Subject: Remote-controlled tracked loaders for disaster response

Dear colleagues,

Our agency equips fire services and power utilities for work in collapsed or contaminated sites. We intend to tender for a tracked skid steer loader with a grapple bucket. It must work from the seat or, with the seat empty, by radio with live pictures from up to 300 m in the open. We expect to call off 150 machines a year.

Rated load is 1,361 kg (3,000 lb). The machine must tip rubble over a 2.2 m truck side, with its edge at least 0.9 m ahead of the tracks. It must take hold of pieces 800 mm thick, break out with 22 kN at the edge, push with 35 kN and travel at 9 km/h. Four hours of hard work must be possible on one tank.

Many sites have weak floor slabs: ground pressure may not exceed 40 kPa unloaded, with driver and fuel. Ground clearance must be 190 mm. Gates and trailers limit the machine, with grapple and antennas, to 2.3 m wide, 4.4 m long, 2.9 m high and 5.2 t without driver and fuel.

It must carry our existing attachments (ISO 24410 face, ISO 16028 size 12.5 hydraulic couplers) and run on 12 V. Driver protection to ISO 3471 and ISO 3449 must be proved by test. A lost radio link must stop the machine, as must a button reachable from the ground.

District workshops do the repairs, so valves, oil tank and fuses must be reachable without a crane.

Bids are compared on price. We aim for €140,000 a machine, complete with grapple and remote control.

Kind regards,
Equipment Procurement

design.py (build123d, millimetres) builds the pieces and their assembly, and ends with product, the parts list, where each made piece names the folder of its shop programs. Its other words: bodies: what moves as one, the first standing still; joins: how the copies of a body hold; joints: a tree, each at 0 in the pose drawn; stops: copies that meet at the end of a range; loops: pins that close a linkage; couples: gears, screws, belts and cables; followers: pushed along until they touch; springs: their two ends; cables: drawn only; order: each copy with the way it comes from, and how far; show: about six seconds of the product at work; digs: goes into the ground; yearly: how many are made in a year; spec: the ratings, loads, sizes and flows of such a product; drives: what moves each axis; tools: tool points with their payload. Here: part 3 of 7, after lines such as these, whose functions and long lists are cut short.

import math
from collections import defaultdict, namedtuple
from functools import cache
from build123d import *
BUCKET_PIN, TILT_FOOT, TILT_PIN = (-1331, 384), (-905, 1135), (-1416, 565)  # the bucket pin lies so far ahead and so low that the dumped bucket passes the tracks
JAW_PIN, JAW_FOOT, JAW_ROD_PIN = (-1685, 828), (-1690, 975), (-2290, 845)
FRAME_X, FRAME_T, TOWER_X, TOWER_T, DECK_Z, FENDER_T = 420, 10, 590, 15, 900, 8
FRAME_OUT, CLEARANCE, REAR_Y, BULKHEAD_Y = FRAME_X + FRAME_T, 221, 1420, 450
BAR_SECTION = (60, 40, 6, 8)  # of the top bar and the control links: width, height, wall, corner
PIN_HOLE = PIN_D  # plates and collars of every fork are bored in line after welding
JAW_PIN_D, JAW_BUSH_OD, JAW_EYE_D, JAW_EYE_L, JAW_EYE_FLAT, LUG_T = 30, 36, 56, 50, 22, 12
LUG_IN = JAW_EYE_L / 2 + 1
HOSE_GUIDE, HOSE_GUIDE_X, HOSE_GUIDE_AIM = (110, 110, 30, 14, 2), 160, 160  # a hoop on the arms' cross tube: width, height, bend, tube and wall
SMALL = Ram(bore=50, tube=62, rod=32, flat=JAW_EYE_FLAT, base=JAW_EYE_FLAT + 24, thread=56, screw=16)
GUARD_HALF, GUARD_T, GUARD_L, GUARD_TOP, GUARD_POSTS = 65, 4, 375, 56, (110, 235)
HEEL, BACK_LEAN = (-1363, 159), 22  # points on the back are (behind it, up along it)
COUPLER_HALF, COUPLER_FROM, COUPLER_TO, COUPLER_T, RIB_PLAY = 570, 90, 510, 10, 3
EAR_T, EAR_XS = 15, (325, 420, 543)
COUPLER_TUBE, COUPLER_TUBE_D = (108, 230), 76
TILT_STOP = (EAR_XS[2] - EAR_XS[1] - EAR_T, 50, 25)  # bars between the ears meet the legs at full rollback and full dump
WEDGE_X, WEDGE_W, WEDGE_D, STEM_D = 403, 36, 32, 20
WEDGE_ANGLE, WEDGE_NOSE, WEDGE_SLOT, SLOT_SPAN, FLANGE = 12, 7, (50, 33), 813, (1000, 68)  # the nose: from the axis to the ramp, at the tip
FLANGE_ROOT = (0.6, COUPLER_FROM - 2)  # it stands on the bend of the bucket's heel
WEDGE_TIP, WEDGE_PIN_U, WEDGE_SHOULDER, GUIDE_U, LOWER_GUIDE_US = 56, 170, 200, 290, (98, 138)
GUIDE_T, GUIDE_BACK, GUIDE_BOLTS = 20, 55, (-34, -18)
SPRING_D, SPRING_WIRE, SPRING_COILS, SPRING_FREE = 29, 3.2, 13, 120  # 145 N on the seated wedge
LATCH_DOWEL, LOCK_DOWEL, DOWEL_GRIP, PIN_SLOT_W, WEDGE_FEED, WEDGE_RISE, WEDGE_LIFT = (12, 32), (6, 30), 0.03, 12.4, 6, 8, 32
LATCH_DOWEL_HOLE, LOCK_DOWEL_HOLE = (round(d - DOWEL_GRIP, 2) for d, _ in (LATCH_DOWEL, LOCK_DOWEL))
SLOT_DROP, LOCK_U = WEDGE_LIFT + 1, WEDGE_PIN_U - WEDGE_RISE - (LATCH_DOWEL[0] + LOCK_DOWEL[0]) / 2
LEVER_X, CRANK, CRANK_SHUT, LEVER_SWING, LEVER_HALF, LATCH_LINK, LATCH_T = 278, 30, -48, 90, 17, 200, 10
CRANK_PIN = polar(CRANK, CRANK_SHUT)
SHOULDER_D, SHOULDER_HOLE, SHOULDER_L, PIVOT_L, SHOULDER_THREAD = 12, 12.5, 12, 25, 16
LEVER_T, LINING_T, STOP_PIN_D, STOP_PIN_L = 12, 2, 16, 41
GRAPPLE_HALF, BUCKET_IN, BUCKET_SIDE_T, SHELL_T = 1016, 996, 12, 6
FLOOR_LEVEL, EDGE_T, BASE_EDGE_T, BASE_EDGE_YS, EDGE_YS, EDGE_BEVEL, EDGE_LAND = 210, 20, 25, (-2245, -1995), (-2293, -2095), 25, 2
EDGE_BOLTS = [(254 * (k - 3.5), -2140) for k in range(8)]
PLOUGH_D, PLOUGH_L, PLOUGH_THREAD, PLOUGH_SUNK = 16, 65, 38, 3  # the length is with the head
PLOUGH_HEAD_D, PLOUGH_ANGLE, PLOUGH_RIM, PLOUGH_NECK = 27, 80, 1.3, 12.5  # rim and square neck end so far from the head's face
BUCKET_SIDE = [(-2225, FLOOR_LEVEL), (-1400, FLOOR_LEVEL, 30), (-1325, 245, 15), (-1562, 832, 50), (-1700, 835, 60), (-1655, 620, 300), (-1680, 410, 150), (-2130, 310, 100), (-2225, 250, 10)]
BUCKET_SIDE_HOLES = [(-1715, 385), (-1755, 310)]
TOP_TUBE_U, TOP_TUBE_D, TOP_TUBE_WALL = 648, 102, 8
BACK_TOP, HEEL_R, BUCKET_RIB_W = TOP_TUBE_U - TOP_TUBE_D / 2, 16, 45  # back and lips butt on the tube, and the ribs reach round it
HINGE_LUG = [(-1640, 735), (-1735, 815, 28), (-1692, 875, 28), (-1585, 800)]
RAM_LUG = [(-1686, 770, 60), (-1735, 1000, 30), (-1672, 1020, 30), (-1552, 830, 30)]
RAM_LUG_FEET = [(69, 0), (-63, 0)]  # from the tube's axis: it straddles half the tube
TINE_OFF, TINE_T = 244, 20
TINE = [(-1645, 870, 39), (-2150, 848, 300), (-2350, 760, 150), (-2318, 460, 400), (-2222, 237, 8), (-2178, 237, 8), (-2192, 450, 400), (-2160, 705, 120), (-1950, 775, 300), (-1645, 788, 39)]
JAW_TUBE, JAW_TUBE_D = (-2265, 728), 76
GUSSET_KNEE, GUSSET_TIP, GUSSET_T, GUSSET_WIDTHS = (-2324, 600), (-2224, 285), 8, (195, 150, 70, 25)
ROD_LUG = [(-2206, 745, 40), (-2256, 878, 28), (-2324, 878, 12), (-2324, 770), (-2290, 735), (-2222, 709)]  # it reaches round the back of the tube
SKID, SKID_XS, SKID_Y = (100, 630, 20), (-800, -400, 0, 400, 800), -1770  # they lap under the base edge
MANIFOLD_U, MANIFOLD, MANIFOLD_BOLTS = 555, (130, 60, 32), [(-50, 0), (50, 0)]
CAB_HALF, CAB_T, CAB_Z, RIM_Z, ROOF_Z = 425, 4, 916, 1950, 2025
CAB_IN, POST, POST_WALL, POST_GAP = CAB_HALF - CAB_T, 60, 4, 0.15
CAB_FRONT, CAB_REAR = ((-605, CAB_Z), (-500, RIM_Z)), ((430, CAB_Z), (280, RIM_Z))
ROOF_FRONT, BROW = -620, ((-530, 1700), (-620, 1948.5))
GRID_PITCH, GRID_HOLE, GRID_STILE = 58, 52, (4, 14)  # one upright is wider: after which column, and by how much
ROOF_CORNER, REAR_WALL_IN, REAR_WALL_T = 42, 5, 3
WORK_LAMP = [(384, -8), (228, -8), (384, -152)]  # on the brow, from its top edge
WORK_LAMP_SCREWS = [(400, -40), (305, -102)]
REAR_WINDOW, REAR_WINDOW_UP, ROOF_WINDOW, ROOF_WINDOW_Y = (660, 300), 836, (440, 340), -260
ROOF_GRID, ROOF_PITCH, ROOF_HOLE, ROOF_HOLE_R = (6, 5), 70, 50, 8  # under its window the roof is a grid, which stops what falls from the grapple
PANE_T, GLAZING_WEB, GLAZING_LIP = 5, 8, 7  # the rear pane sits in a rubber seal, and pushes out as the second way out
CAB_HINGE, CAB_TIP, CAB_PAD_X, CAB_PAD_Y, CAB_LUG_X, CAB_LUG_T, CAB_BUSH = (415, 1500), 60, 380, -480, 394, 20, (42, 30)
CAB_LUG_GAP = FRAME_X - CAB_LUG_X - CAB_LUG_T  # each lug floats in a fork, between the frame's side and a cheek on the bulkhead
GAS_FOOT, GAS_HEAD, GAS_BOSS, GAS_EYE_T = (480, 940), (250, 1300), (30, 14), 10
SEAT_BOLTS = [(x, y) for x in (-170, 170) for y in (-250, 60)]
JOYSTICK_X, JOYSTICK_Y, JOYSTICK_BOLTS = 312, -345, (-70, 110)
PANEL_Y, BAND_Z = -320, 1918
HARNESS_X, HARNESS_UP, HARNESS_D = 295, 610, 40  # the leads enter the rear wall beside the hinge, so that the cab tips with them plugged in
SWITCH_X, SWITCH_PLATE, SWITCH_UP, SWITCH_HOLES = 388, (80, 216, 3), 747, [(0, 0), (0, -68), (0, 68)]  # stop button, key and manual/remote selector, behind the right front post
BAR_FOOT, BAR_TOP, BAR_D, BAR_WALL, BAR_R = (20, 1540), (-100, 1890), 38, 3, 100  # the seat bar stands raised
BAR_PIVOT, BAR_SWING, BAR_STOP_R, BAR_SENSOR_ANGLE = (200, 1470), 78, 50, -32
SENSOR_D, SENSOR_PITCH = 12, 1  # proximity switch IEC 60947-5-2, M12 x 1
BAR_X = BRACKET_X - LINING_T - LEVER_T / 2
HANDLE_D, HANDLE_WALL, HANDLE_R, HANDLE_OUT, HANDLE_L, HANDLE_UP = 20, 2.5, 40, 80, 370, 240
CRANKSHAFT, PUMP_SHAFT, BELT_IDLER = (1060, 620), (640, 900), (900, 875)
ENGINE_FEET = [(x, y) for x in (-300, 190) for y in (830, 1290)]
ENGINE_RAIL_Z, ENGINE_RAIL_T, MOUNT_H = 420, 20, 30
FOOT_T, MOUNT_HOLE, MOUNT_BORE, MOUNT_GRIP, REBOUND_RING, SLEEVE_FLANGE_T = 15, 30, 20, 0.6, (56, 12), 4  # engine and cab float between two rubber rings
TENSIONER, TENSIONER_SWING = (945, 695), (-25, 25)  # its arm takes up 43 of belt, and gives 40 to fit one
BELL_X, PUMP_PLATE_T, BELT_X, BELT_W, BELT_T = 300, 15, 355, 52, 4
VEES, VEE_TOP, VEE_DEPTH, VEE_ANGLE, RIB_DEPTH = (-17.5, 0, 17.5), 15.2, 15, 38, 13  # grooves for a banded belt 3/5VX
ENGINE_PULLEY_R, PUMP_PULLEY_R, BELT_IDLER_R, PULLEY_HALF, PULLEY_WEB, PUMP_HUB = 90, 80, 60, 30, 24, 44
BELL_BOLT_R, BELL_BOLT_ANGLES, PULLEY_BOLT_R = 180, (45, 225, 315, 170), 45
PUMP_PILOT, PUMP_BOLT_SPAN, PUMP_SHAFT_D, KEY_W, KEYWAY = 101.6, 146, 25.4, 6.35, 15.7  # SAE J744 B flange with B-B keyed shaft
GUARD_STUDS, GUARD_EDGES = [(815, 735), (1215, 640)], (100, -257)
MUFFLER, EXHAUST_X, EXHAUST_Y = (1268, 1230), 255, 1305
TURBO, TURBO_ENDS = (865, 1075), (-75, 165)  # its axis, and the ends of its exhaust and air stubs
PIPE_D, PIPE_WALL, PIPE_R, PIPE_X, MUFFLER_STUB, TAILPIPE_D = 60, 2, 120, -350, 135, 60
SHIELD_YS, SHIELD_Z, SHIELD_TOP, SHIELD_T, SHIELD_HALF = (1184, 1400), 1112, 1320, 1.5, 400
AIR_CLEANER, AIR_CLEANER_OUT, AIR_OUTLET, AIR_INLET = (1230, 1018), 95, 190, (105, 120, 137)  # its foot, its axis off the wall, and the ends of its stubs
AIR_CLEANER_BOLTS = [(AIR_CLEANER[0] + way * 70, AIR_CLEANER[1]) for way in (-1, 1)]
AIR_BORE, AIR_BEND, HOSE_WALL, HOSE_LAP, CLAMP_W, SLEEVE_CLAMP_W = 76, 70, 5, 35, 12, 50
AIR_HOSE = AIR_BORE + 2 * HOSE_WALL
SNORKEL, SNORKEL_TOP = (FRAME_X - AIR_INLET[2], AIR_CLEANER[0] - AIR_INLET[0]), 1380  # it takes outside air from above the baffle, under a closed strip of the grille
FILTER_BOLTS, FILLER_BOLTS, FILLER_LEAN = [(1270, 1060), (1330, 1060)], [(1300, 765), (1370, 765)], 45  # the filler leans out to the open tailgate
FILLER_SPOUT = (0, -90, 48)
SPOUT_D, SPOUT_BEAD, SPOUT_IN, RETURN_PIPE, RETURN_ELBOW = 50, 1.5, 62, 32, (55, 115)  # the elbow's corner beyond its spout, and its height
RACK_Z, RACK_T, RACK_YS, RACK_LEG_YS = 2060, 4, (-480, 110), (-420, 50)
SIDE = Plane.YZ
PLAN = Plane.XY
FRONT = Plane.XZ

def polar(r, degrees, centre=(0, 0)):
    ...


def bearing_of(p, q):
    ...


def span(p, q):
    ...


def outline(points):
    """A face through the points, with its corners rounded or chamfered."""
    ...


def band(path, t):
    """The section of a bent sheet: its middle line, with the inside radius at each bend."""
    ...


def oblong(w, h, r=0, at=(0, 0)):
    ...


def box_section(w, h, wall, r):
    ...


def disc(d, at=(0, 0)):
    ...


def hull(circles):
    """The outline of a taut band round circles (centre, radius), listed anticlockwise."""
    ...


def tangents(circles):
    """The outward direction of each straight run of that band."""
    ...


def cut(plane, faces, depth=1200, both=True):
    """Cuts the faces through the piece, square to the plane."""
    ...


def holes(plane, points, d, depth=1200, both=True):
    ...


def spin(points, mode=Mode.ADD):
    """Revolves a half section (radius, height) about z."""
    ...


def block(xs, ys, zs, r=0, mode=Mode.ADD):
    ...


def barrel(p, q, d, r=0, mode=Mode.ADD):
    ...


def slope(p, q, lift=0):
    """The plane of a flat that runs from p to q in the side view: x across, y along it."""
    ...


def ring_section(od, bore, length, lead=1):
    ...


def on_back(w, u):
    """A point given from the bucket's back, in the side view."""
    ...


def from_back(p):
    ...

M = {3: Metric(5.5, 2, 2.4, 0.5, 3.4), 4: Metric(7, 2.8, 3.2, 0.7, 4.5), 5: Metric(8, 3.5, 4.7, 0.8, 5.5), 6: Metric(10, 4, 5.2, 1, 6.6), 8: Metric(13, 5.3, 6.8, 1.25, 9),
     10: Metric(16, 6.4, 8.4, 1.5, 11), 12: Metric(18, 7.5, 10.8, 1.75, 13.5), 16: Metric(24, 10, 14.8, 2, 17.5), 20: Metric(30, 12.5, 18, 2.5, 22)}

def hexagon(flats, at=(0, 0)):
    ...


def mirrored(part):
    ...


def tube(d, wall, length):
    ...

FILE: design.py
@cache
def make_guard_end():
    top = -GUARD_TOP - GUARD_T
    with BuildPart() as end:
        extrude(outline([(-GUARD_HALF, top, 10), (GUARD_HALF, top, 10), (GUARD_HALF, 45), (-GUARD_HALF, 45)]), GUARD_T)
        cut(PLAN, [oblong(SMALL.rod + 10, 100, 20, (0, 29))])
    return end.part


# ================================================================ coupler: x across, y behind the bucket's back, z up along it
@cache
def make_coupler_face():
    with BuildPart() as face:
        extrude(FRONT * oblong(2 * COUPLER_HALF, COUPLER_TO - COUPLER_FROM, 15, (0, (COUPLER_FROM + COUPLER_TO) / 2)), -COUPLER_T)
        cut(FRONT, [oblong(380, 240, 40, (0, 290))])
        holes(FRONT, [(s * (WEDGE_X + x), GUIDE_U + GUIDE_T / 2) for s in (-1, 1) for x in GUIDE_BOLTS], 8)
    return face.part


def ear(pins):
    """A rib of the coupler, round the pins that it carries and up to the top edge."""
    (w0, u0), (w1, u1) = from_back(BUCKET_PIN), from_back(TILT_PIN)
    low, top = COUPLER_FROM + 2, COUPLER_TO - 10
    with BuildPart() as rib:
        extrude(SIDE * outline([(COUPLER_T, low), (80, low, 20), (w0 + 50, u0 - 45, 48), (w1 + 38, u1 + 38, 38), (48, u1 + 38, 15), (COUPLER_T + 4, top), (COUPLER_T, top)]), EAR_T)
        holes(SIDE, [from_back(p) for p in pins], PIN_HOLE)
    return rib.part


@cache
def make_coupler_inner_ear():
    with BuildPart() as rib:
        add(ear([TILT_PIN]))
        cut(SIDE, [oblong(18, 100, 8, (LINK_W + SHOULDER_L / 2, 282))])  # the latch link passes through
    return rib.part


@cache
def make_coupler_middle_ear():
    return ear([TILT_PIN, BUCKET_PIN])


@cache
def make_coupler_outer_ear():
    return ear([BUCKET_PIN])


@cache
def make_coupler_tube():
    return tube(COUPLER_TUBE_D, 8, 2 * EAR_XS[0])


@cache
def make_tilt_stop():
    with BuildPart() as stop:
        extrude(oblong(*TILT_STOP[:2]), TILT_STOP[2])
    return stop.part


def tilt_angle(travel):
    """How far the coupler turns as the tilt rods move so far."""
    a, b = span(BUCKET_PIN, TILT_FOOT), span(BUCKET_PIN, TILT_PIN)
    before, after = (math.acos((a**2 + b**2 - (span(TILT_FOOT, TILT_PIN) + more) ** 2) / (2 * a * b)) for more in (0, travel))
    return math.degrees(after - before)


@cache
def make_lower_wedge_guide():
    inner, outer, slot = EAR_XS[0] + EAR_T + 10 - WEDGE_X, EAR_XS[1] - WEDGE_X, WEDGE_D + 0.6
    with BuildPart() as guide:  # a fork, which the middle ear closes
        extrude(outline([(inner, COUPLER_T), (outer, COUPLER_T), (outer, 72), (inner, 72, 15)]), LUG_T / 2, both=True)
        cut(PLAN, [oblong(2 * slot, slot, slot / 2, (slot / 2, WEDGE_W))])
    return guide.part


def upper_guide_blank():
    with BuildPart() as guide:
        extrude(outline([(-42, COUPLER_T), (16, COUPLER_T), (16, GUIDE_BACK, 5), (-42, GUIDE_BACK)]), GUIDE_T / 2, both=True)
    return guide.part


@cache
def make_upper_wedge_guide():
    with BuildPart() as guide:
        add(upper_guide_blank())
        holes(PLAN, [(0, WEDGE_W)], STEM_D + 1)
        holes(FRONT, [(x, 0) for x in GUIDE_BOLTS], M[8].hole)
    return guide.part


def wedge_blank():
    top = GUIDE_U + GUIDE_T + 4
    with BuildPart() as wedge:
        spin([(0, WEDGE_TIP), (WEDGE_D / 2, WEDGE_TIP, -2), (WEDGE_D / 2, WEDGE_SHOULDER), (STEM_D / 2, WEDGE_SHOULDER), (STEM_D / 2, top, -1), (0, top)])
    return wedge.part


@cache
def make_wedge():
    """The link's pin lifts it by the upper end of its slot; a dowel across the slot keeps a shut wedge from being knocked out, and lets soil fall past."""
    low, high = (polar(along, 90 - WEDGE_ANGLE, (WEDGE_NOSE, WEDGE_TIP)) for along in (-5, 60))
    with BuildPart() as wedge:
        add(wedge_blank())
        cut(SIDE, [outline([low, (high[0], low[1]), high])])
        cut(FRONT, [hull([((0, WEDGE_PIN_U + u), PIN_SLOT_W / 2) for u in (-SLOT_DROP, WEDGE_FEED)])])
        holes(SIDE, [(0, LOCK_U)], LOCK_DOWEL_HOLE)
    return wedge.part


@cache
def make_wedge_spring():
    with BuildPart() as spring:
        spin(ring_section(SPRING_D, SPRING_D - 2 * SPRING_WIRE, GUIDE_U - WEDGE_SHOULDER, 0))
    return spring.part


LINK_W = WEDGE_W + WEDGE_D / 2  # the back of the wedge and of the lever


@cache
def make_lever_boss():
    with BuildPart() as boss:
        spin(ring_section(40, 10, LINK_W - LEVER_T - LINING_T - COUPLER_T, 0))
    return boss.part


@cache
def make_stop_pin():
    with BuildPart() as pin:
        extrude(disc(STOP_PIN_D), STOP_PIN_L)
    return pin.part


@cache
def make_latch_lever():
    with BuildPart() as lever:
        extrude(outline([(0, LEVER_HALF), (-80, LEVER_HALF, 60), (-210, 11, 10), (-210, -11, 10), (-80, -LEVER_HALF, 60), (0, -LEVER_HALF)]), LEVER_T / 2, both=True)
        extrude(hull([((0, 0), 21), (CRANK_PIN, 14)]), LEVER_T / 2, both=True)
        holes(PLAN, [(0, 0)], SHOULDER_HOLE)
        holes(PLAN, [CRANK_PIN], 10)
    return lever.part


@cache
def make_latch_link():
    with BuildPart() as link:
        extrude(oblong(26, LATCH_LINK + 28, 12, (0, LATCH_LINK / 2)), LATCH_T / 2, both=True)
        holes(PLAN, [(0, LATCH_LINK)], SHOULDER_HOLE)
        holes(PLAN, [(0, 0)], LATCH_DOWEL_HOLE)
    return link.part


@cache
def make_dowel(d, length):
    with BuildPart() as dowel:
        spin([(0, 0), (d / 2, 0, -d / 10), (d / 2, length, -d / 10), (0, length)])
    return dowel.part


def shoulder_screw(length):
    with BuildPart() as screw:  # ISO 7379, from its shoulder
        spin([(0, -SHOULDER_THREAD), (5, -SHOULDER_THREAD, -0.6), (5, 0), (SHOULDER_D / 2, 0), (SHOULDER_D / 2, length), (9, length), (9, length + 9, -0.6), (0, length + 9)])
        cut(PLAN.offset(length + 4), [hexagon(6)], 10, both=False)
    return screw.part


@cache
def make_shoulder_screw():
    return shoulder_screw(SHOULDER_L)


@cache
def make_pivot_screw():
    return shoulder_screw(PIVOT_L)


@cache
def make_friction_washer():
    with BuildPart() as washer:
        spin(ring_section(40, SHOULDER_HOLE, LINING_T, 0))
    return washer.part


@cache
def make_disc_spring_stack():
    with BuildPart() as stack:  # six in series, 13.5 free
        spin(ring_section(28, SHOULDER_D + 0.2, PIVOT_L - LINING_T - LEVER_T, 0))
    return stack.part


# ================================================================ grapple
TOP_TUBE = on_back(0, TOP_TUBE_U)


@cache
def make_bucket_shell():
    z, top = FLOOR_LEVEL + SHELL_T / 2, on_back(-SHELL_T / 2, BACK_TOP)
    heel = top[0] + (top[1] - z) * math.tan(math.radians(BACK_LEAN))
    with BuildPart() as shell:
        extrude(SIDE * band([(BASE_EDGE_YS[1], z), (heel, z, HEEL_R), top], SHELL_T), BUCKET_IN, both=True)
        holes(slope(HEEL, on_back(0, 100)), [(x, MANIFOLD_U) for x, _ in MANIFOLD_BOLTS], 6, 10)
    return shell.part


@cache
def make_hose_manifold():
    with BuildPart() as manifold:
        extrude(oblong(*MANIFOLD[:2], 4), MANIFOLD[2])
        holes(PLAN, MANIFOLD_BOLTS, M[6].hole)
    return manifold.part


@cache
def make_bucket_side():
    with BuildPart() as side:
        extrude(SIDE * outline(BUCKET_SIDE), BUCKET_SIDE_T)
        holes(SIDE, BUCKET_SIDE_HOLES, 18)
        cut(SIDE, [Pos(0, FLOOR_LEVEL) * outline(edge_section(BASE_EDGE_YS, BASE_EDGE_T))])
    return side.part


def edge_section(ys, t):
    return [(ys[0], 0), (ys[1], 0), (ys[1], t), (ys[0] + (t - EDGE_LAND) / math.tan(math.radians(EDGE_BEVEL)), t), (ys[0], EDGE_LAND)]


def edge_bar(ys, t, hole):
    """One length of rolled, bevelled flat, from side to side."""
    with BuildPart() as bar:
        extrude(SIDE * outline(edge_section(ys, t)), GRAPPLE_HALF, both=True)
        cut(PLAN, [Pos(*p) * hole for p in EDGE_BOLTS])
    return bar.part


@cache
def make_base_edge():
    return edge_bar(BASE_EDGE_YS, BASE_EDGE_T, disc(M[PLOUGH_D].hole))


@cache
def make_cutting_edge():
    """Its square holes, countersunk from the ground face, take the whole neck of each plough bolt and keep it from turning."""
    square, flare = M[PLOUGH_D].hole, math.tan(math.radians(PLOUGH_ANGLE / 2))
    mouth = PLOUGH_HEAD_D / 2 + (PLOUGH_SUNK + PLOUGH_RIM) * flare
    with BuildPart() as edge:
        add(edge_bar(EDGE_YS, EDGE_T, oblong(square, square, 1)))
        with Locations(*EDGE_BOLTS):
            Cone(mouth, 0, mouth / flare, align=(Align.CENTER, Align.CENTER, Align.MIN), mode=Mode.SUBTRACT)
    return edge.part


@cache
def make_skid():
    with BuildPart() as skid:
        extrude(oblong(*SKID[:2], 15), -SKID[2])
    return skid.part


@cache
def make_bucket_tube():
    return tube(TOP_TUBE_D, TOP_TUBE_WALL, 2 * BUCKET_IN)


@cache
def make_bucket_lip():
    t = 15
    corner = COUPLER_TO + COUPLER_T - 0.12 + t / 2 * math.tan(math.radians(22.5))  # the coupler's top edge lies under the end of its bend
    with BuildPart() as lip:
        extrude(SIDE * band([(t / 2, BACK_TOP), (t / 2, corner, 2 * t), (t / 2 + 50, corner - 50)], t), 120, both=True)
    return lip.part


@cache
def make_wedge_flange():
    half, depth, tip = FLANGE[0] / 2, FLANGE[1], (WEDGE_W + WEDGE_NOSE, WEDGE_TIP)
    ramp, _ = polar(span(FLANGE_ROOT, tip), bearing_of(FLANGE_ROOT, tip) + WEDGE_ANGLE)
    with BuildPart() as flange:
        extrude(outline([(-half, 0), (half, 0), (half, depth, 25), (-half, depth, 25)]), -LUG_T)
        cut(PLAN, [oblong(*WEDGE_SLOT, 5, (s * SLOT_SPAN / 2, ramp - WEDGE_SLOT[1] / 2)) for s in (-1, 1)])
    return flange.part


@cache
def make_bucket_rib():
    with BuildPart() as rib:
        extrude(SIDE * outline([(0, COUPLER_FROM), (BUCKET_RIB_W, COUPLER_FROM + 20, 15), (BUCKET_RIB_W, BACK_TOP + 15), (0, BACK_TOP + 15)]), LUG_T)
        holes(SIDE, [(0, TOP_TUBE_U)], TOP_TUBE_D + 0.2)
    return rib.part

def saddle_lug(points, pin, seat, d):
    with BuildPart() as lug:
        extrude(SIDE * outline(points), LUG_T / 2, both=True)
        holes(SIDE, [seat], d)
        holes(SIDE, [pin], JAW_PIN_D + 0.3)
    return lug.part


@cache
def make_jaw_hinge_lug():
    return saddle_lug(HINGE_LUG, JAW_PIN, TOP_TUBE, TOP_TUBE_D + 0.2)


@cache
def make_ram_lug():
    return saddle_lug([*RAM_LUG, *(on_back(w, TOP_TUBE_U + u) for w, u in RAM_LUG_FEET)], JAW_FOOT, TOP_TUBE, TOP_TUBE_D + 0.2)


@cache
def make_rod_lug():
    return saddle_lug(ROD_LUG, JAW_ROD_PIN, JAW_TUBE, JAW_TUBE_D + 0.2)


@cache
def make_rod_shield():
    with BuildPart() as shield:
        extrude(FRONT * oblong(2 * (LUG_IN + LUG_T) - 8, 104, 6), 6)
    return shield.part


@cache
def make_tine():
    with BuildPart() as tine:
        extrude(SIDE * outline(TINE), TINE_T / 2, both=True)
        holes(SIDE, [JAW_PIN], JAW_EYE_D + 0.4)
    return tine.part


@cache
def make_jaw_tube():
    return tube(JAW_TUBE_D, 10, 2 * TINE_OFF - TINE_T)


@cache
def make_left_gusset():
    root = polar(JAW_TUBE_D / 2, bearing_of(JAW_TUBE, GUSSET_KNEE), JAW_TUBE)
    top, knee, waist, tip = GUSSET_WIDTHS
    upper, lower, bend = span(root, GUSSET_KNEE), span(GUSSET_KNEE, GUSSET_TIP), 10
    with BuildPart() as gusset:
        extrude(SIDE * band([root, (*GUSSET_KNEE, 16), GUSSET_TIP], GUSSET_T), -top)
        cut(slope(GUSSET_KNEE, root), [outline([(-knee, -400), (-knee, bend), (-top, upper), (-top - 10, upper), (-top - 10, -400)])], 400)
        cut(slope(GUSSET_KNEE, GUSSET_TIP), [outline([(-knee, bend), (-waist, lower / 2, 300), (-tip, lower), (-tip, lower + 10), (-top, lower + 10), (-top, bend)])], 20)
    return gusset.part


@cache
def make_right_gusset():
    return mirrored(make_left_gusset())


# ================================================================ cab
def edge_at(line, z):
    (y0, z0), (y1, z1) = line
    return y0 + (y1 - y0) * (z - z0) / (z1 - z0)


def panel_bolts():
    return [(PANEL_Y + dy, BAND_Z) for dy in (-35, 35)]


def grid_holes():
    """The square holes of a cab side: between the posts, above a sill that rises to the rear."""
    half = GRID_HOLE / 2
    cells = [(-479 + GRID_PITCH * i + GRID_STILE[1] * (i > GRID_STILE[0]), 1160 + GRID_PITCH * j) for i in range(14) for j in range(13)]
    return [(y, z) for y, z in cells if edge_at(CAB_FRONT, z + half) + POST + half < y < edge_at(CAB_REAR, z + half) - POST - half and (y < 60 or z > 1370)]


@cache
def make_cab_side():
    with BuildPart() as side:
        extrude(SIDE * outline([(CAB_FRONT[0][0], CAB_Z - CAB_T), (CAB_REAR[0][0], CAB_Z - CAB_T), CAB_REAR[1], (ROOF_FRONT, RIM_Z), (edge_at(CAB_FRONT, BROW[0][1]) - 6, BROW[0][1], 60)]), CAB_T)
        cut(SIDE, [oblong(GRID_HOLE, GRID_HOLE, 3, p) for p in grid_holes()])
        holes(SIDE, [(y, BAND_Z) for y in RACK_LEG_YS], M[8].hole)
        holes(SIDE, panel_bolts(), M[6].hole)
        holes(SIDE, [GAS_HEAD], M[10].hole)
    return side.part


@cache
def make_cab_floor():
    front, rear, well = CAB_FRONT[0][0], CAB_REAR[0][0], 265
    with BuildPart() as floor:
        extrude(outline([(-CAB_IN, front), (-well, front, 15), (-well, -375, 30), (well, -375, 30), (well, front, 15), (CAB_IN, front), (CAB_IN, rear), (-CAB_IN, rear)]), -CAB_T)
        holes(PLAN, [(s * CAB_PAD_X, CAB_PAD_Y) for s in (-1, 1)], MOUNT_HOLE)
        holes(PLAN, SEAT_BOLTS + [(s * JOYSTICK_X, JOYSTICK_Y + dy) for s in (-1, 1) for dy in JOYSTICK_BOLTS], M[8].hole)
    return floor.part


def post(line):
    """A corner post along z, cut level at both ends."""
    lean = math.radians(bearing_of(*line) - 90)
    length, rise = span(*line) - POST_GAP, POST * math.tan(lean)
    with BuildPart() as part:
        extrude(PLAN.offset(-POST) * box_section(POST, POST, POST_WALL, 2 * POST_WALL), length + 2 * POST)
        extrude(SIDE * outline([(-POST, rise), (POST, -rise), (POST, length - rise), (-POST, length + rise)]), POST, both=True, mode=Mode.INTERSECT)
    return part.part


@cache
def make_front_post():
    return post(CAB_FRONT)


@cache
def make_rear_post():
    return post(CAB_REAR)


# Two headers and two rails join the posts into a roll-over frame, under the roof
ROOF_RAIL_YS = (CAB_FRONT[1][0] + BAR_SECTION[0], CAB_REAR[1][0] - ROOF_CORNER)


def roof_bar(length):
    with BuildPart() as bar:
        extrude(SIDE * box_section(*BAR_SECTION), length / 2, both=True)
    return bar.part


@cache
def make_front_header():
    return roof_bar(2 * CAB_IN)


@cache
def make_rear_header():
    return roof_bar(2 * (CAB_IN - POST))


@cache
def make_roof_rail():
    return roof_bar(ROOF_RAIL_YS[1] - ROOF_RAIL_YS[0])


@cache
def make_cab_rear_wall():
    face = slope(*CAB_REAR, REAR_WALL_IN + REAR_WALL_T)
    top, half = (CAB_REAR[1][0] - CAB_T - face.origin.Y) / face.y_dir.Y, CAB_IN - POST  # it ends on the back of the rear header
    with BuildPart() as wall:
        extrude(outline([(-half, 2), (half, 2), (half, top), (-half, top)]), REAR_WALL_T)
        cut(PLAN, [oblong(*REAR_WINDOW, 60, (0, REAR_WINDOW_UP))])
        holes(PLAN, [(s * HARNESS_X, HARNESS_UP) for s in (-1, 1)], HARNESS_D)
    return wall.part


def roof_form(wall, below=0):
    with BuildPart() as form:
        extrude(PLAN.offset(RIM_Z - below) * oblong(2 * (CAB_HALF - wall), CAB_REAR[1][0] - ROOF_FRONT - 2 * wall, ROOF_CORNER - wall, (0, (CAB_REAR[1][0] + ROOF_FRONT) / 2)), ROOF_Z - RIM_Z + below - wall)
        fillet(form.edges().group_by(Axis.Z)[-1], 34 - wall)
    return form.part


def roof_holes():
    columns, rows = ROOF_GRID
    return [(ROOF_PITCH * (i - (columns - 1) / 2), ROOF_WINDOW_Y + ROOF_PITCH * (j - (rows - 1) / 2)) for i in range(columns) for j in range(rows)]


@cache
def make_cab_roof():
    with BuildPart() as roof:
        add(roof_form(0))
        add(roof_form(CAB_T, 5), mode=Mode.SUBTRACT)
        cut(PLAN.offset(ROOF_Z), [oblong(ROOF_HOLE, ROOF_HOLE, ROOF_HOLE_R, p) for p in roof_holes()])
    return roof.part


def window(size, r, more):
    return oblong(size[0] + 2 * more, size[1] + 2 * more, r + more)


@cache
def make_rear_window():
    with BuildPart() as glass:
        extrude(window(REAR_WINDOW, 60, -GLAZING_WEB), PANE_T / 2, both=True)
    return glass.part


@cache
def make_window_seal():
    edge, wall, glass, lip = (window(REAR_WINDOW, 60, more) for more in (GLAZING_LIP, 0, -GLAZING_WEB, -GLAZING_WEB - GLAZING_LIP))
    with BuildPart() as seal:
        extrude(edge - lip, 8, both=True)
        extrude(edge - wall, REAR_WALL_T / 2, both=True, mode=Mode.SUBTRACT)
        extrude(glass, PANE_T / 2, both=True, mode=Mode.SUBTRACT)
    return seal.part


@cache
def make_roof_window():
    with BuildPart() as glass:
        extrude(window(ROOF_WINDOW, 40, 18), PANE_T)
    return glass.part


@cache
def make_brow_plate():
    drop = span(*BROW) - 8
    with BuildPart() as plate:
        extrude(outline([(CAB_IN, 0), (165, 0), (165, -12), (CAB_IN - POST + 4, -drop + 50, 60), (CAB_IN - POST + 4, -drop), (CAB_IN, -drop)]), CAB_T / 2, both=True)
        cut(PLAN, [outline([(*p, 5) for p in WORK_LAMP])])
        holes(PLAN, WORK_LAMP_SCREWS, M[5].hole)
    return plate.part


def work_lamp(s):
    (x1, top), (x0, _), (_, low) = WORK_LAMP
    with BuildPart() as lamp:
        extrude(PLAN.offset(-CAB_T / 2) * outline([(s * (x1 + 26), top - 8, 4), (s * (x0 - 14), top - 8, 4), (s * (x0 + 70), top - 100, 20), (s * (x1 - 10), low - 8, 4), (s * (x1 + 26), low - 8, 4)]), -26)
        extrude(PLAN.offset(-CAB_T / 2) * outline([(s * (x1 - 0.5), top - 0.5, 5), (s * (x0 + 1.3), top - 0.5, 5), (s * (x1 - 0.5), low + 1.2, 5)]), CAB_T + 2)
        holes(PLAN.offset(-CAB_T / 2), [(s * x, y) for x, y in WORK_LAMP_SCREWS], 5, -14, both=False)
    return lamp.part


@cache
def make_left_work_lamp():
    return work_lamp(1)


@cache
def make_right_work_lamp():
    return work_lamp(-1)


@cache
def make_cab_hinge_lug():
    y, z = CAB_HINGE
    with BuildPart() as lug:
        extrude(SIDE * outline([(edge_at(CAB_REAR, z - 55), z - 55), (y + 32, z - 32, 29), (y + 32, z + 32, 29), (edge_at(CAB_REAR, z + 32), z + 32)]), CAB_LUG_T)
        holes(SIDE, [CAB_HINGE], CAB_BUSH[0])
    return lug.part


@cache
def make_cab_bush():
    with BuildPart() as bush:
        spin(ring_section(*CAB_BUSH, CAB_LUG_T))
    return bush.part


@cache
def make_cab_bush_sleeve():
    with BuildPart() as inner:  # the hinge's bolt clamps it between both cheeks of the fork
        spin([(r, z - CAB_LUG_GAP, lead) for r, z, lead in ring_section(CAB_BUSH[1], 16.2, CAB_LUG_T + 2 * CAB_LUG_GAP, 0.5)])
    return inner.part


@cache
def make_cab_hinge_cheek():
    y, z = CAB_HINGE
    with BuildPart() as cheek:  # it is welded on with a sleeve bolted in the fork
        extrude(SIDE * outline([(BULKHEAD_Y, z + 40), (y - 30, z + 32, 25), (y - 30, z - 35, 25), (BULKHEAD_Y - 8, z - 110), (BULKHEAD_Y, z - 110)]), LUG_T)
        holes(SIDE, [CAB_HINGE], M[16].hole)
    return cheek.part


@cache
def make_cab_isolator():
    with BuildPart() as pad:
        spin(ring_section(REBOUND_RING[0], MOUNT_BORE - MOUNT_GRIP, CAB_Z - CAB_T - DECK_Z))
    return pad.part


def mount_ring(d, h, spigot):
    """A rubber ring whose spigot lines the hole in the foot that it carries."""
    bore = (MOUNT_BORE - MOUNT_GRIP) / 2
    with BuildPart() as ring:
        spin([(bore, 0), (d / 2, 0, -2), (d / 2, h, -2), (MOUNT_HOLE / 2, h), (MOUNT_HOLE / 2, h + spigot), (bore, h + spigot)])
    return ring.part


@cache
def make_rebound_ring():
    return mount_ring(*REBOUND_RING, CAB_T)


def mount_sleeve(length):
    """It takes the bolt's clamp through both rings; from the underside of its flange."""
    bore, flange = M[12].hole / 2, REBOUND_RING[0] / 2
    with BuildPart() as part:
        spin([(bore, -length), (MOUNT_BORE / 2, -length, -0.5), (MOUNT_BORE / 2, 0), (flange, 0), (flange, SLEEVE_FLANGE_T), (bore, SLEEVE_FLANGE_T)])
    return part.part


@cache
def make_cab_mount_sleeve():
    return mount_sleeve(CAB_Z - DECK_Z + REBOUND_RING[1])


@cache
def make_gas_spring_boss():
    with BuildPart() as boss:
        spin(ring_section(GAS_BOSS[0], 10, GAS_BOSS[1], 0))
    return boss.part


GAS_SHUT = span(GAS_HEAD, GAS_FOOT)
GAS_STROKE = span(polar(span(CAB_HINGE, GAS_HEAD), bearing_of(CAB_HINGE, GAS_HEAD) - CAB_TIP, CAB_HINGE), GAS_FOOT) - GAS_SHUT


def gas_spring_eye(z, way):
    extrude(SIDE * oblong(24, 40, 11, (0, z + way * 8)), GAS_EYE_T / 2, both=True)
    holes(SIDE, [(0, z)], SHOULDER_D + 0.1)


@cache
def make_gas_spring_tube():
    with BuildPart() as case:
        spin([(0, 24), (14, 24, -2), (14, GAS_STROKE + 110, -2), (7.05, GAS_STROKE + 110), (7.05, GAS_STROKE + 60), (12, GAS_STROKE + 60), (12, 30), (0, 30)])
        gas_spring_eye(0, 1)
    return case.part


@cache
def make_gas_spring_rod():
    with BuildPart() as rod:
        spin([(0, 45), (11.95, 45), (11.95, 60), (7, 60), (7, GAS_SHUT - 24), (0, GAS_SHUT - 24)])
        gas_spring_eye(GAS_SHUT, -1)
    return rod.part


def bent_pipe(points, r, d, wall):
    with BuildPart() as part:
        with BuildLine() as path:
            FilletPolyline(*points, radius=r)
        with BuildSketch(Plane(points[0], z_dir=Vector(points[1]) - Vector(points[0]))):
            Circle(d / 2)
            Circle(d / 2 - wall, mode=Mode.SUBTRACT)
        sweep(path=path.line)
    return part.part


def bent_u(width, legs, r, d, wall):
    """A tube bent to a U in the xy plane: its ends stand on y = 0, at x = 0 and x = width."""
    return bent_pipe([(0, 0, 0), (0, legs, 0), (width, legs, 0), (width, 0, 0)], r, d, wall)


@cache
def make_grab_handle():
    return bent_u(HANDLE_L, HANDLE_OUT, HANDLE_R, HANDLE_D, HANDLE_WALL)


@cache
def make_hose_guide():
    return bent_u(*HOSE_GUIDE)


@cache
def make_seat_bar():
    return bent_u(2 * BAR_X, span(BAR_FOOT, BAR_TOP), BAR_R, BAR_D, BAR_WALL)


@cache
def make_seat_bar_arm():
    """Its tongue is welded into the bar. The notch in its heel meets the stop pin at both ends, and lowered, the heel covers the sensor."""
    up, r, tongue, heel, pin_r = bearing_of(BAR_FOOT, BAR_TOP), BAR_D / 2, 14.5, BAR_STOP_R + 12, STOP_PIN_D / 2

    def on_bar(along, right, corner=0):
        return (*polar(right, up - 90, polar(along, up, BAR_FOOT)), corner)

    def on_heel(out, angle, left=0, corner=0):
        return (*polar(left, angle + 90, polar(out, angle, BAR_PIVOT)), corner)

    with BuildPart() as arm:
        extrude(SIDE * outline([on_heel(32, 0, pin_r, 4), on_heel(heel, 0, pin_r, 3), on_heel(heel + 8, 50, 0, 30), on_bar(-25, r, 12), on_bar(0, r), on_bar(0, tongue), on_bar(40, tongue, 3),
                                on_bar(40, -tongue, 3), on_bar(0, -tongue), on_bar(0, -r), on_bar(-55, -r, 30), on_heel(heel + 10, 245, 0, 30), on_heel(heel, -BAR_SWING, -pin_r, 3),
                                on_heel(32, -BAR_SWING, -pin_r, 4)]), LEVER_T / 2, both=True)
        holes(SIDE, [BAR_PIVOT], SHOULDER_HOLE)
    return arm.part


BAR_STOP, BAR_SENSOR = (polar(BAR_STOP_R, angle, BAR_PIVOT) for angle in (0, BAR_SENSOR_ANGLE))


@cache
def make_seat_bar_bracket():
    y, z = BAR_PIVOT
    with BuildPart() as bracket:
        extrude(SIDE * outline([(y - 30, z - 35, 25), (edge_at(CAB_REAR, z - 70) - 20, z - 70, 5), (edge_at(CAB_REAR, z + 45) - 20, z + 45, 5), (y - 30, z + 30, 25)]), LUG_T)
        holes(SIDE, [BAR_PIVOT], 10)
        holes(SIDE, [BAR_STOP], STOP_PIN_D + 0.3)
        holes(SIDE, [BAR_SENSOR], SENSOR_D)
    return bracket.part


@cache
def make_seat_bar_sensor():
    with BuildPart() as sensor:  # its face stands 1 off the arm
        spin([(0, -LUG_T - 1), (SENSOR_D / 2, -LUG_T - 1, -0.6), (SENSOR_D / 2, 18, -1), (0, 18)])
        extrude(hexagon(17), 4)
    return sensor.part


@cache
def make_switch_plate():
    with BuildPart() as plate:
        extrude(oblong(*SWITCH_PLATE[:2], 5), SWITCH_PLATE[2])
        holes(PLAN, SWITCH_HOLES, M[8].hole)
    return plate.part


@cache
def make_seat():
    with BuildPart() as seat:
        block((-200, 200), (-290, 100), (0, 55))
        block((-245, 245), (-370, 130), (45, 155), 45)
        for s in (-1, 1):
            block((s * 205 - 45, s * 205 + 45), (-330, 110), (90, 178), 40)
        back = slope((150, 110), (215, 555))
        cushion = Solid.extrude(back.offset(-55) * outline([(-245, 0, 50), (245, 0, 50), (245, 300, 200), (195, 452, 80), (-195, 452, 80), (-245, 300, 200)]), back.z_dir * 110)
        add(cushion.fillet(36, [e for e in cushion.edges() if abs(e.length - 110) > 1e-6]))
        cut(back.offset(51), [oblong(5, 290, 0, (x, 235)) for x in (-135, 135)], 10, both=False)  # seams
        cut(PLAN.offset(151), [oblong(300, 5, 0, (0, y)) for y in (-240, -110)], 10, both=False)
        block((245, 270), (-20, 25), (90, 225), 6)  # the belt's buckle
        holes(PLAN, SEAT_BOLTS, 8, 20, both=False)
    return seat.part


@cache
def make_joystick():
    with BuildPart() as stick:
        block((-42, 42), (-110, 140), (0, 170), 10)
        spin([(0, 165), (38, 165), (34, 190), (26, 195), (26, 210), (16, 218), (16, 235), (9, 240), (9, 265), (0, 265)])
        barrel((0, 0, 255), (0, -22, 350), 38, 12)
        block((-26, 26), (-58, 4), (335, 375), 16)
        holes(PLAN, [(0, y) for y in JOYSTICK_BOLTS], 8, 18, both=False)
    return stick.part


@cache
def make_instrument_panel():
    with BuildPart() as panel:
        block((-55, 55), (-125, 20), (0, 70), 9)
        cut(PLAN.offset(67), [oblong(80, 50, 5, (0, -20)), *(disc(20, (x, -85)) for x in (-28, 0, 28))], 5, both=False)
        holes(PLAN, [(y - PANEL_Y, 0) for y, _ in panel_bolts()], 6, 14, both=False)
    return panel.part


# ================================================================ engine bay; the engine's units lie along x, about their shafts
def bell_bolts(centre=(0, 0)):
    return [polar(BELL_BOLT_R, a, centre) for a in BELL_BOLT_ANGLES]


def pump_bolts(centre=(0, 0)):
    return [polar(PUMP_BOLT_SPAN / 2, a, centre) for a in (90, 270)]


def pulley_bolts():
    return [polar(PULLEY_BOLT_R, 60 * k) for k in range(6)]


MUFFLER_BOLTS, MUFFLER_FOOT = [(x, MUFFLER[0] - 105) for x in (-150, 100)], 1130
SHIELD_BOLTS = [(x, MUFFLER[0] - 15) for x, _ in MUFFLER_BOLTS]
PIPE_RISE = bearing_of(TURBO, MUFFLER)
MUFFLER_INLET = polar(-MUFFLER_STUB, PIPE_RISE, MUFFLER)


def stub(root, end, d):
    """An open pipe end on a bought unit."""
    barrel(root, end, d)
    barrel(root, end, d - 2 * PIPE_WALL, mode=Mode.SUBTRACT)


@cache
def make_engine():
    foot = ENGINE_RAIL_Z + ENGINE_RAIL_T + MOUNT_H - CRANKSHAFT[1]
    shelf, turbo = MUFFLER_FOOT - CRANKSHAFT[1], (TURBO[0] - CRANKSHAFT[0], TURBO[1] - CRANKSHAFT[1])
    with BuildPart() as engine:
        block((-330, 230), (-150, 150), (-130, 130), 14)  # crankcase
        block((-325, 215), (-110, 110), (100, 350), 10)  # cylinders
        block((-300, 170), (-125, 125), (-235, -110), 25)  # sump
        block((-335, 220), (-120, 120), (340, 440), 8)  # head
        block((-310, 195), (-75, 75), (420, 520), 28)  # rocker cover
        block((-365, -320), (-140, 170), (-90, 300), 18)  # timing case
        barrel((225, 0, 0), (BELL_X, 0, 0), 400)  # flywheel housing
        block((-260, 170), (110, 175), (345, 415), 16)  # inlet manifold
        barrel((-270, -150, 385), (170, -150, 385), 70, 14)  # exhaust manifold
        barrel((-40, *turbo), (30, *turbo), 130, 25)  # turbocharger
        barrel((20, *turbo), (125, *turbo), 105, 12)
        for root, end, d in zip((-30, 115), TURBO_ENDS, (PIPE_D, AIR_BORE)):
            stub((root, *turbo), (end, *turbo), d)
        block((-300, -70), (100, 205), (120, 270), 12)  # injection pump
        barrel((-170, 190, -40), (-170, 190, 125), 90, 12)  # fuel filter
        barrel((10, 205, 20), (230, 205, 20), 100, 10)  # starter
        barrel((70, 215, 90), (190, 215, 90), 52, 6)
        barrel((20, 170, 230), (165, 170, 230), 135, 20)  # alternator
        barrel((-180, -140, 60), (-180, -260, 60), 95, 12)  # oil filter
        for k in range(4):
            barrel((-240 + 122 * k, 92, 430), (-240 + 122 * k, 92, 452), 20)  # injectors
        for x, y in ENGINE_FEET:
            block((x - 35, x + 35), sorted((math.copysign(140, y - CRANKSHAFT[0]), math.copysign(268, y - CRANKSHAFT[0]))), (foot, foot + FOOT_T))
            block((x - 8, x + 8), sorted((math.copysign(140, y - CRANKSHAFT[0]), math.copysign(195, y - CRANKSHAFT[0]))), (foot, foot + 90))
        for x, y in MUFFLER_BOLTS:
            barrel((x, y - CRANKSHAFT[0], 430), (x, y - CRANKSHAFT[0], shelf), 30)
            holes(PLAN.offset(shelf), [(x, y - CRANKSHAFT[0])], 10, -25, both=False)
        holes(PLAN, [(x, y - CRANKSHAFT[0]) for x, y in ENGINE_FEET], MOUNT_HOLE, foot, both=False)
        holes(SIDE.offset(BELL_X), [(0, 0)], 320, -60, both=False)
        holes(SIDE.offset(BELL_X), [(0, 0)], 80.1, -120, both=False)
        holes(SIDE.offset(BELL_X), bell_bolts(), 12, -30, both=False)
    return engine.part


@cache
def make_flywheel():
    face = BELT_X - PULLEY_HALF
    with BuildPart() as flywheel:
        spin([(0, 182), (40, 182), (40, 242), (155, 242, -3), (155, 290, -3), (62, 290), (62, face), (20, face), (20, face + 10, -1), (0, face + 10)])
        holes(PLAN.offset(face), pulley_bolts(), 10, -25, both=False)
    return flywheel.part


@cache
def make_engine_mount():
    return mount_ring(68, MOUNT_H, FOOT_T - CAB_T)


@cache
def make_engine_mount_sleeve():
    return mount_sleeve(MOUNT_H + FOOT_T + REBOUND_RING[1])


@cache
def make_pump_plate():
    with BuildPart() as plate:
        extrude(SIDE * hull([(PUMP_SHAFT, 110), (CRANKSHAFT, 205), (BELT_IDLER, 70)]), PUMP_PLATE_T)
        holes(SIDE, [CRANKSHAFT], 200)
        holes(SIDE, [PUMP_SHAFT], PUMP_PILOT + 0.4)
        holes(SIDE, bell_bolts(CRANKSHAFT) + pump_bolts(PUMP_SHAFT), M[12].hole)
        holes(SIDE, GUARD_STUDS, 10)
        holes(SIDE, [TENSIONER], 16)
        holes(SIDE, [polar(26, 180, TENSIONER)], 8.5)
    return plate.part


@cache
def make_drive_pump():
    with BuildPart() as pump:
        block((BELL_X - 25, BELL_X), (-62, 62), (-92, 92))
        barrel((BELL_X, 0, 0), (BELL_X + 10, 0, 0), PUMP_PILOT)
        for x in (100, -110):  # one swash-plate pump for each track, with its servo on top
            block((x, x + 180), (-88, 88), (-90, 85), 22)
            barrel((x + 90, -95, 95), (x + 90, 95, 95), 60, 6)
        block((60, 110), (-98, 98), (-75, 75), 8)
        block((-125, -100), (-62, 62), (-88, 88))
        holes(SIDE.offset(BELL_X + 10), [(0, 0)], PUMP_SHAFT_D + 0.1, -90, both=False)
        holes(SIDE.offset(BELL_X), pump_bolts(), 12, -25, both=False)
        holes(SIDE.offset(-125), pump_bolts(), 12, 24, both=False)
    return pump.part


@cache
def make_pump_shaft():
    start, end = BELT_X - PULLEY_HALF, BELT_X - PULLEY_HALF + PUMP_HUB - 1
    with BuildPart() as shaft:
        spin([(0, BELL_X - 78), (PUMP_SHAFT_D / 2, BELL_X - 78), (PUMP_SHAFT_D / 2, BELL_X + 11), (18, BELL_X + 11), (18, start), (PUMP_SHAFT_D / 2 - 0.02, start), (PUMP_SHAFT_D / 2 - 0.02, end, -1), (0, end)])
        block((10, KEYWAY - 0.2), (-KEY_W / 2 + 0.02, KEY_W / 2 - 0.02), (start, end - 1))
        holes(PLAN.offset(end), [(0, 0)], 10, -25, both=False)
    return shaft.part


@cache
def make_gear_pump():
    with BuildPart() as pump:
        block((-140, -125), (-55, 55), (-88, 88))
        block((-300, -135), (-55, 55), (-55, 55), 18)
        holes(SIDE, pump_bolts(), M[12].hole)
    return pump.part


def vee(depth):
    """Half the width of a pulley's groove, so far down."""
    return VEE_TOP / 2 - depth * math.tan(math.radians(VEE_ANGLE / 2))


def vee_section(radius, middle, depth):
    """The corners (radius, along the axis) of the three grooves, or of the belt's ribs."""
    return [(radius - down, middle + z + way * vee(down)) for z in VEES for way, down in ((-1, 0), (-1, depth), (1, depth), (1, 0))]


def pulley(radius, bore, hub, grooved=True):
    rim = radius - VEE_DEPTH - 9
    with BuildPart() as part:
        spin([(bore / 2, 0, -1), (radius, 0, -1), *vee_section(radius, PULLEY_HALF, VEE_DEPTH) * grooved, (radius, 2 * PULLEY_HALF, -1), (rim, 2 * PULLEY_HALF, -1), (rim, hub), (bore / 2, hub, -1)])
    return part.part


ENGINE_PULLEY, PUMP_PULLEY = (ENGINE_PULLEY_R, 40.1, PULLEY_WEB), (PUMP_PULLEY_R, PUMP_SHAFT_D, PUMP_HUB)


@cache
def make_engine_pulley():
    with BuildPart() as part:
        add(pulley(*ENGINE_PULLEY))
        holes(PLAN, pulley_bolts(), M[10].hole)
    return part.part


@cache
def make_pump_pulley():
    with BuildPart() as part:
        add(pulley(*PUMP_PULLEY))
        block((0, KEYWAY), (-KEY_W / 2, KEY_W / 2), (-1, PUMP_HUB + 1), mode=Mode.SUBTRACT)
    return part.part


@cache
def make_pulley_washer():
    with BuildPart() as washer:
        spin(ring_section(40, M[10].hole, 4, 0))
    return washer.part


@cache
def make_tensioner_base():
    with BuildPart() as base:  # its peg takes the spring's torque into the plate
        spin([(M[16].hole / 2, 0), (35, 0), (35, 2), (15, 2), (15, 56), (35, 56), (35, 60, -1), (M[16].hole / 2, 60)])
        extrude(disc(8, polar(26, 180)), -8)
    return base.part


@cache
def make_tensioner_arm():
    reach = span(TENSIONER, BELT_IDLER)
    with BuildPart() as arm:
        extrude(PLAN.offset(2.1) * hull([((0, 0), 35), ((reach, 0), 22)]), 9.9)
        extrude(PLAN.offset(2.1) * disc(70), 53.8)  # the spring's case
        holes(PLAN, [(0, 0)], 30.1)
        barrel((reach, 0, 12), (reach, 0, 68), 30)
        barrel((reach, 0, 68), (reach, 0, 72), 40)
    return arm.part


@cache
def make_idler_pulley():
    with BuildPart() as part:
        spin(ring_section(2 * BELT_IDLER_R, 30.1, 55.6))
    return part.part


BELT_WHEELS = [(PUMP_SHAFT, PUMP_PULLEY_R), (CRANKSHAFT, ENGINE_PULLEY_R), (BELT_IDLER, BELT_IDLER_R + RIB_DEPTH)]
GUARD_X = BELT_X + PULLEY_HALF + 6


@cache
def make_drive_belt():
    section = outline([(0, -BELT_W / 2), *vee_section(0, 0, RIB_DEPTH), (0, BELT_W / 2), (BELT_T, BELT_W / 2), (BELT_T, -BELT_W / 2)])
    normals = tangents(BELT_WHEELS)
    with BuildPart() as belt:
        for k, (centre, r) in enumerate(BELT_WHEELS):  # round each pulley, and straight on to the next
            other, s = BELT_WHEELS[(k + 1) % 3]
            on, off = (Plane((0, *polar(r, a, centre)), x_dir=(0, *polar(1, a)), z_dir=(0, *polar(1, a - 90))) for a in (normals[k - 1], normals[k]))
            revolve(on * section, Axis((0, *centre), (1, 0, 0)), (normals[k] - normals[k - 1]) % 360)
            extrude(off * section, math.sqrt(span(centre, other) ** 2 - (r - s) ** 2), dir=-off.z_dir)
    return belt.part


@cache
def make_guard_stud():
    length = GUARD_X - BELL_X - PUMP_PLATE_T
    with BuildPart() as stud:
        extrude(hexagon(17), length)
        barrel((0, 0, 0), (0, 0, -12), 10)
        holes(PLAN.offset(length), [(0, 0)], 8, -20, both=False)
    return stud.part


@cache
def make_belt_guard():
    t, across = 2, Plane((0, *PUMP_SHAFT), x_dir=(1, 0, 0), z_dir=(0, CRANKSHAFT[0] - PUMP_SHAFT[0], CRANKSHAFT[1] - PUMP_SHAFT[1]))
    x, lip, (low, high) = GUARD_X + t / 2, BELL_X + PUMP_PLATE_T + 12, GUARD_EDGES
    with BuildPart() as guard:  # open underneath, so that it slides off the pulleys toward the tailgate
        extrude(across.offset(-105) * band([(x, low), (x, high, 3), (lip, high)], t), span(PUMP_SHAFT, CRANKSHAFT) + 255)
        cut(SIDE, [outline([tuple(across.from_local_coords((0, v, w)))[1:] for v, w in ((-low, -106), (high + 10, 110), (high - 2, 110), (high - 2, -106))])])
        holes(SIDE, GUARD_STUDS, M[8].hole)
    return guard.part


@cache
def make_muffler():
    y, z = MUFFLER
    with BuildPart() as muffler:
        barrel((-395, y, z), (310, y, z), 144, 10)
        stub((PIPE_X, y, z), (PIPE_X, *MUFFLER_INLET), PIPE_D)
        stub((EXHAUST_X, EXHAUST_Y, z), (EXHAUST_X, EXHAUST_Y, 1460), TAILPIPE_D)
        for x, foot in MUFFLER_BOLTS:
            block((x - 25, x + 25), (foot - 18, y), (MUFFLER_FOOT, MUFFLER_FOOT + 6))
            block((x - 25, x + 25), (y - 30, y), (MUFFLER_FOOT, z - 50))
        holes(PLAN, MUFFLER_BOLTS, M[10].hole)
        extrude([PLAN.offset(SHIELD_Z) * disc(20, p) for p in SHIELD_BOLTS], MUFFLER_FOOT - SHIELD_Z)
        holes(PLAN.offset(SHIELD_Z), SHIELD_BOLTS, 6, 14, both=False)
        extrude(PLAN.offset(1392) * (disc(TAILPIPE_D + 12, (EXHAUST_X, EXHAUST_Y)) - disc(TAILPIPE_D - 2, (EXHAUST_X, EXHAUST_Y))), 14)  # the tailpipe's collar
    return muffler.part


@cache
def make_exhaust_pipe():
    return bent_pipe([(TURBO_ENDS[0], *TURBO), (PIPE_X, *TURBO), (PIPE_X, *MUFFLER_INLET)], PIPE_R, PIPE_D, PIPE_WALL)


def intake_path():
    """From the turbocharger to the air cleaner."""
    x, y, z = FRAME_X - AIR_CLEANER_OUT, AIR_CLEANER[0] - AIR_OUTLET, AIR_CLEANER[1]
    return [Vector(p) for p in ((TURBO_ENDS[1] - HOSE_LAP, *TURBO), (TURBO_ENDS[1] + AIR_BEND + 15, *TURBO), (x, y - 25, z), (x, y + HOSE_LAP, z))]


@cache
def make_intake_hose():
    return bent_pipe(intake_path(), AIR_BEND, AIR_HOSE, HOSE_WALL)


SNORKEL_FOOT = AIR_CLEANER[1] + AIR_INLET[1] - HOSE_LAP


@cache
def make_snorkel():
    with BuildPart() as hose:
        spin(ring_section(AIR_HOSE, AIR_BORE, SNORKEL_TOP - SNORKEL_FOOT, 0))
    return hose.part


def wall_bolts(points):
    """Two bolts of the frame's side, from the point between them."""
    return [((y - (points[0][0] + points[1][0]) / 2), 0) for y, _ in points]


@cache
def make_air_cleaner():
    with BuildPart() as cleaner:
        block((-95, 95), (-30, 30), (0, 25))
        barrel((-150, 0, AIR_CLEANER_OUT), (150, 0, AIR_CLEANER_OUT), 164, 5)
        stub((145, 0, AIR_CLEANER_OUT), (AIR_OUTLET, 0, AIR_CLEANER_OUT), AIR_BORE)
        stub((AIR_INLET[0], 0, AIR_INLET[2]), AIR_INLET, AIR_BORE)
        holes(PLAN, wall_bolts(AIR_CLEANER_BOLTS), 10, 16, both=False)
    return cleaner.part


@cache
def make_oil_filter():
    with BuildPart() as oil_filter:
        block((-45, 45), (-25, 25), (0, 105), 6)
        barrel((0, -20, 62), (0, -190, 62), 96, 14)
        holes(PLAN, wall_bolts(FILTER_BOLTS), 10, 16, both=False)
    return oil_filter.part


def beaded_tip(end, wall=0):
    """The corners (radius, along) of a spout's end, with the bead that keeps a clamped hose on."""
    r, bead = SPOUT_D / 2 - wall, SPOUT_BEAD / 2 if wall else SPOUT_BEAD
    return [(r, end - 18), (r + bead, end - 15), (r + bead, end - 13), (r, end - 10), (r, end - wall, 9 - wall), (0, end - wall)]


@cache
def make_fuel_filler():
    with BuildPart() as filler:
        block((-48, 48), (-18, 18), (0, 22))
        revolve(Pos(FILLER_SPOUT) * Rot(180, 0, 0) * outline([(0, FILLER_SPOUT[1]), (SPOUT_D / 2, FILLER_SPOUT[1]), *beaded_tip(0)]), Axis(FILLER_SPOUT, (0, 1, 0)))
        add(Solid.make_sphere(31, Plane((0, 0, 48))))
        barrel((0, 0, 48), (*polar(100, FILLER_LEAN), 48), 56)
        barrel((*polar(95, FILLER_LEAN), 48), (*polar(125, FILLER_LEAN), 48), 78, 6)
        holes(PLAN, wall_bolts(FILLER_BOLTS), 10, 16, both=False)
    return filler.part


def fan_bolts(at=(0, 0)):
    return [polar(50, 45 + 90 * k, at) for k in range(4)]
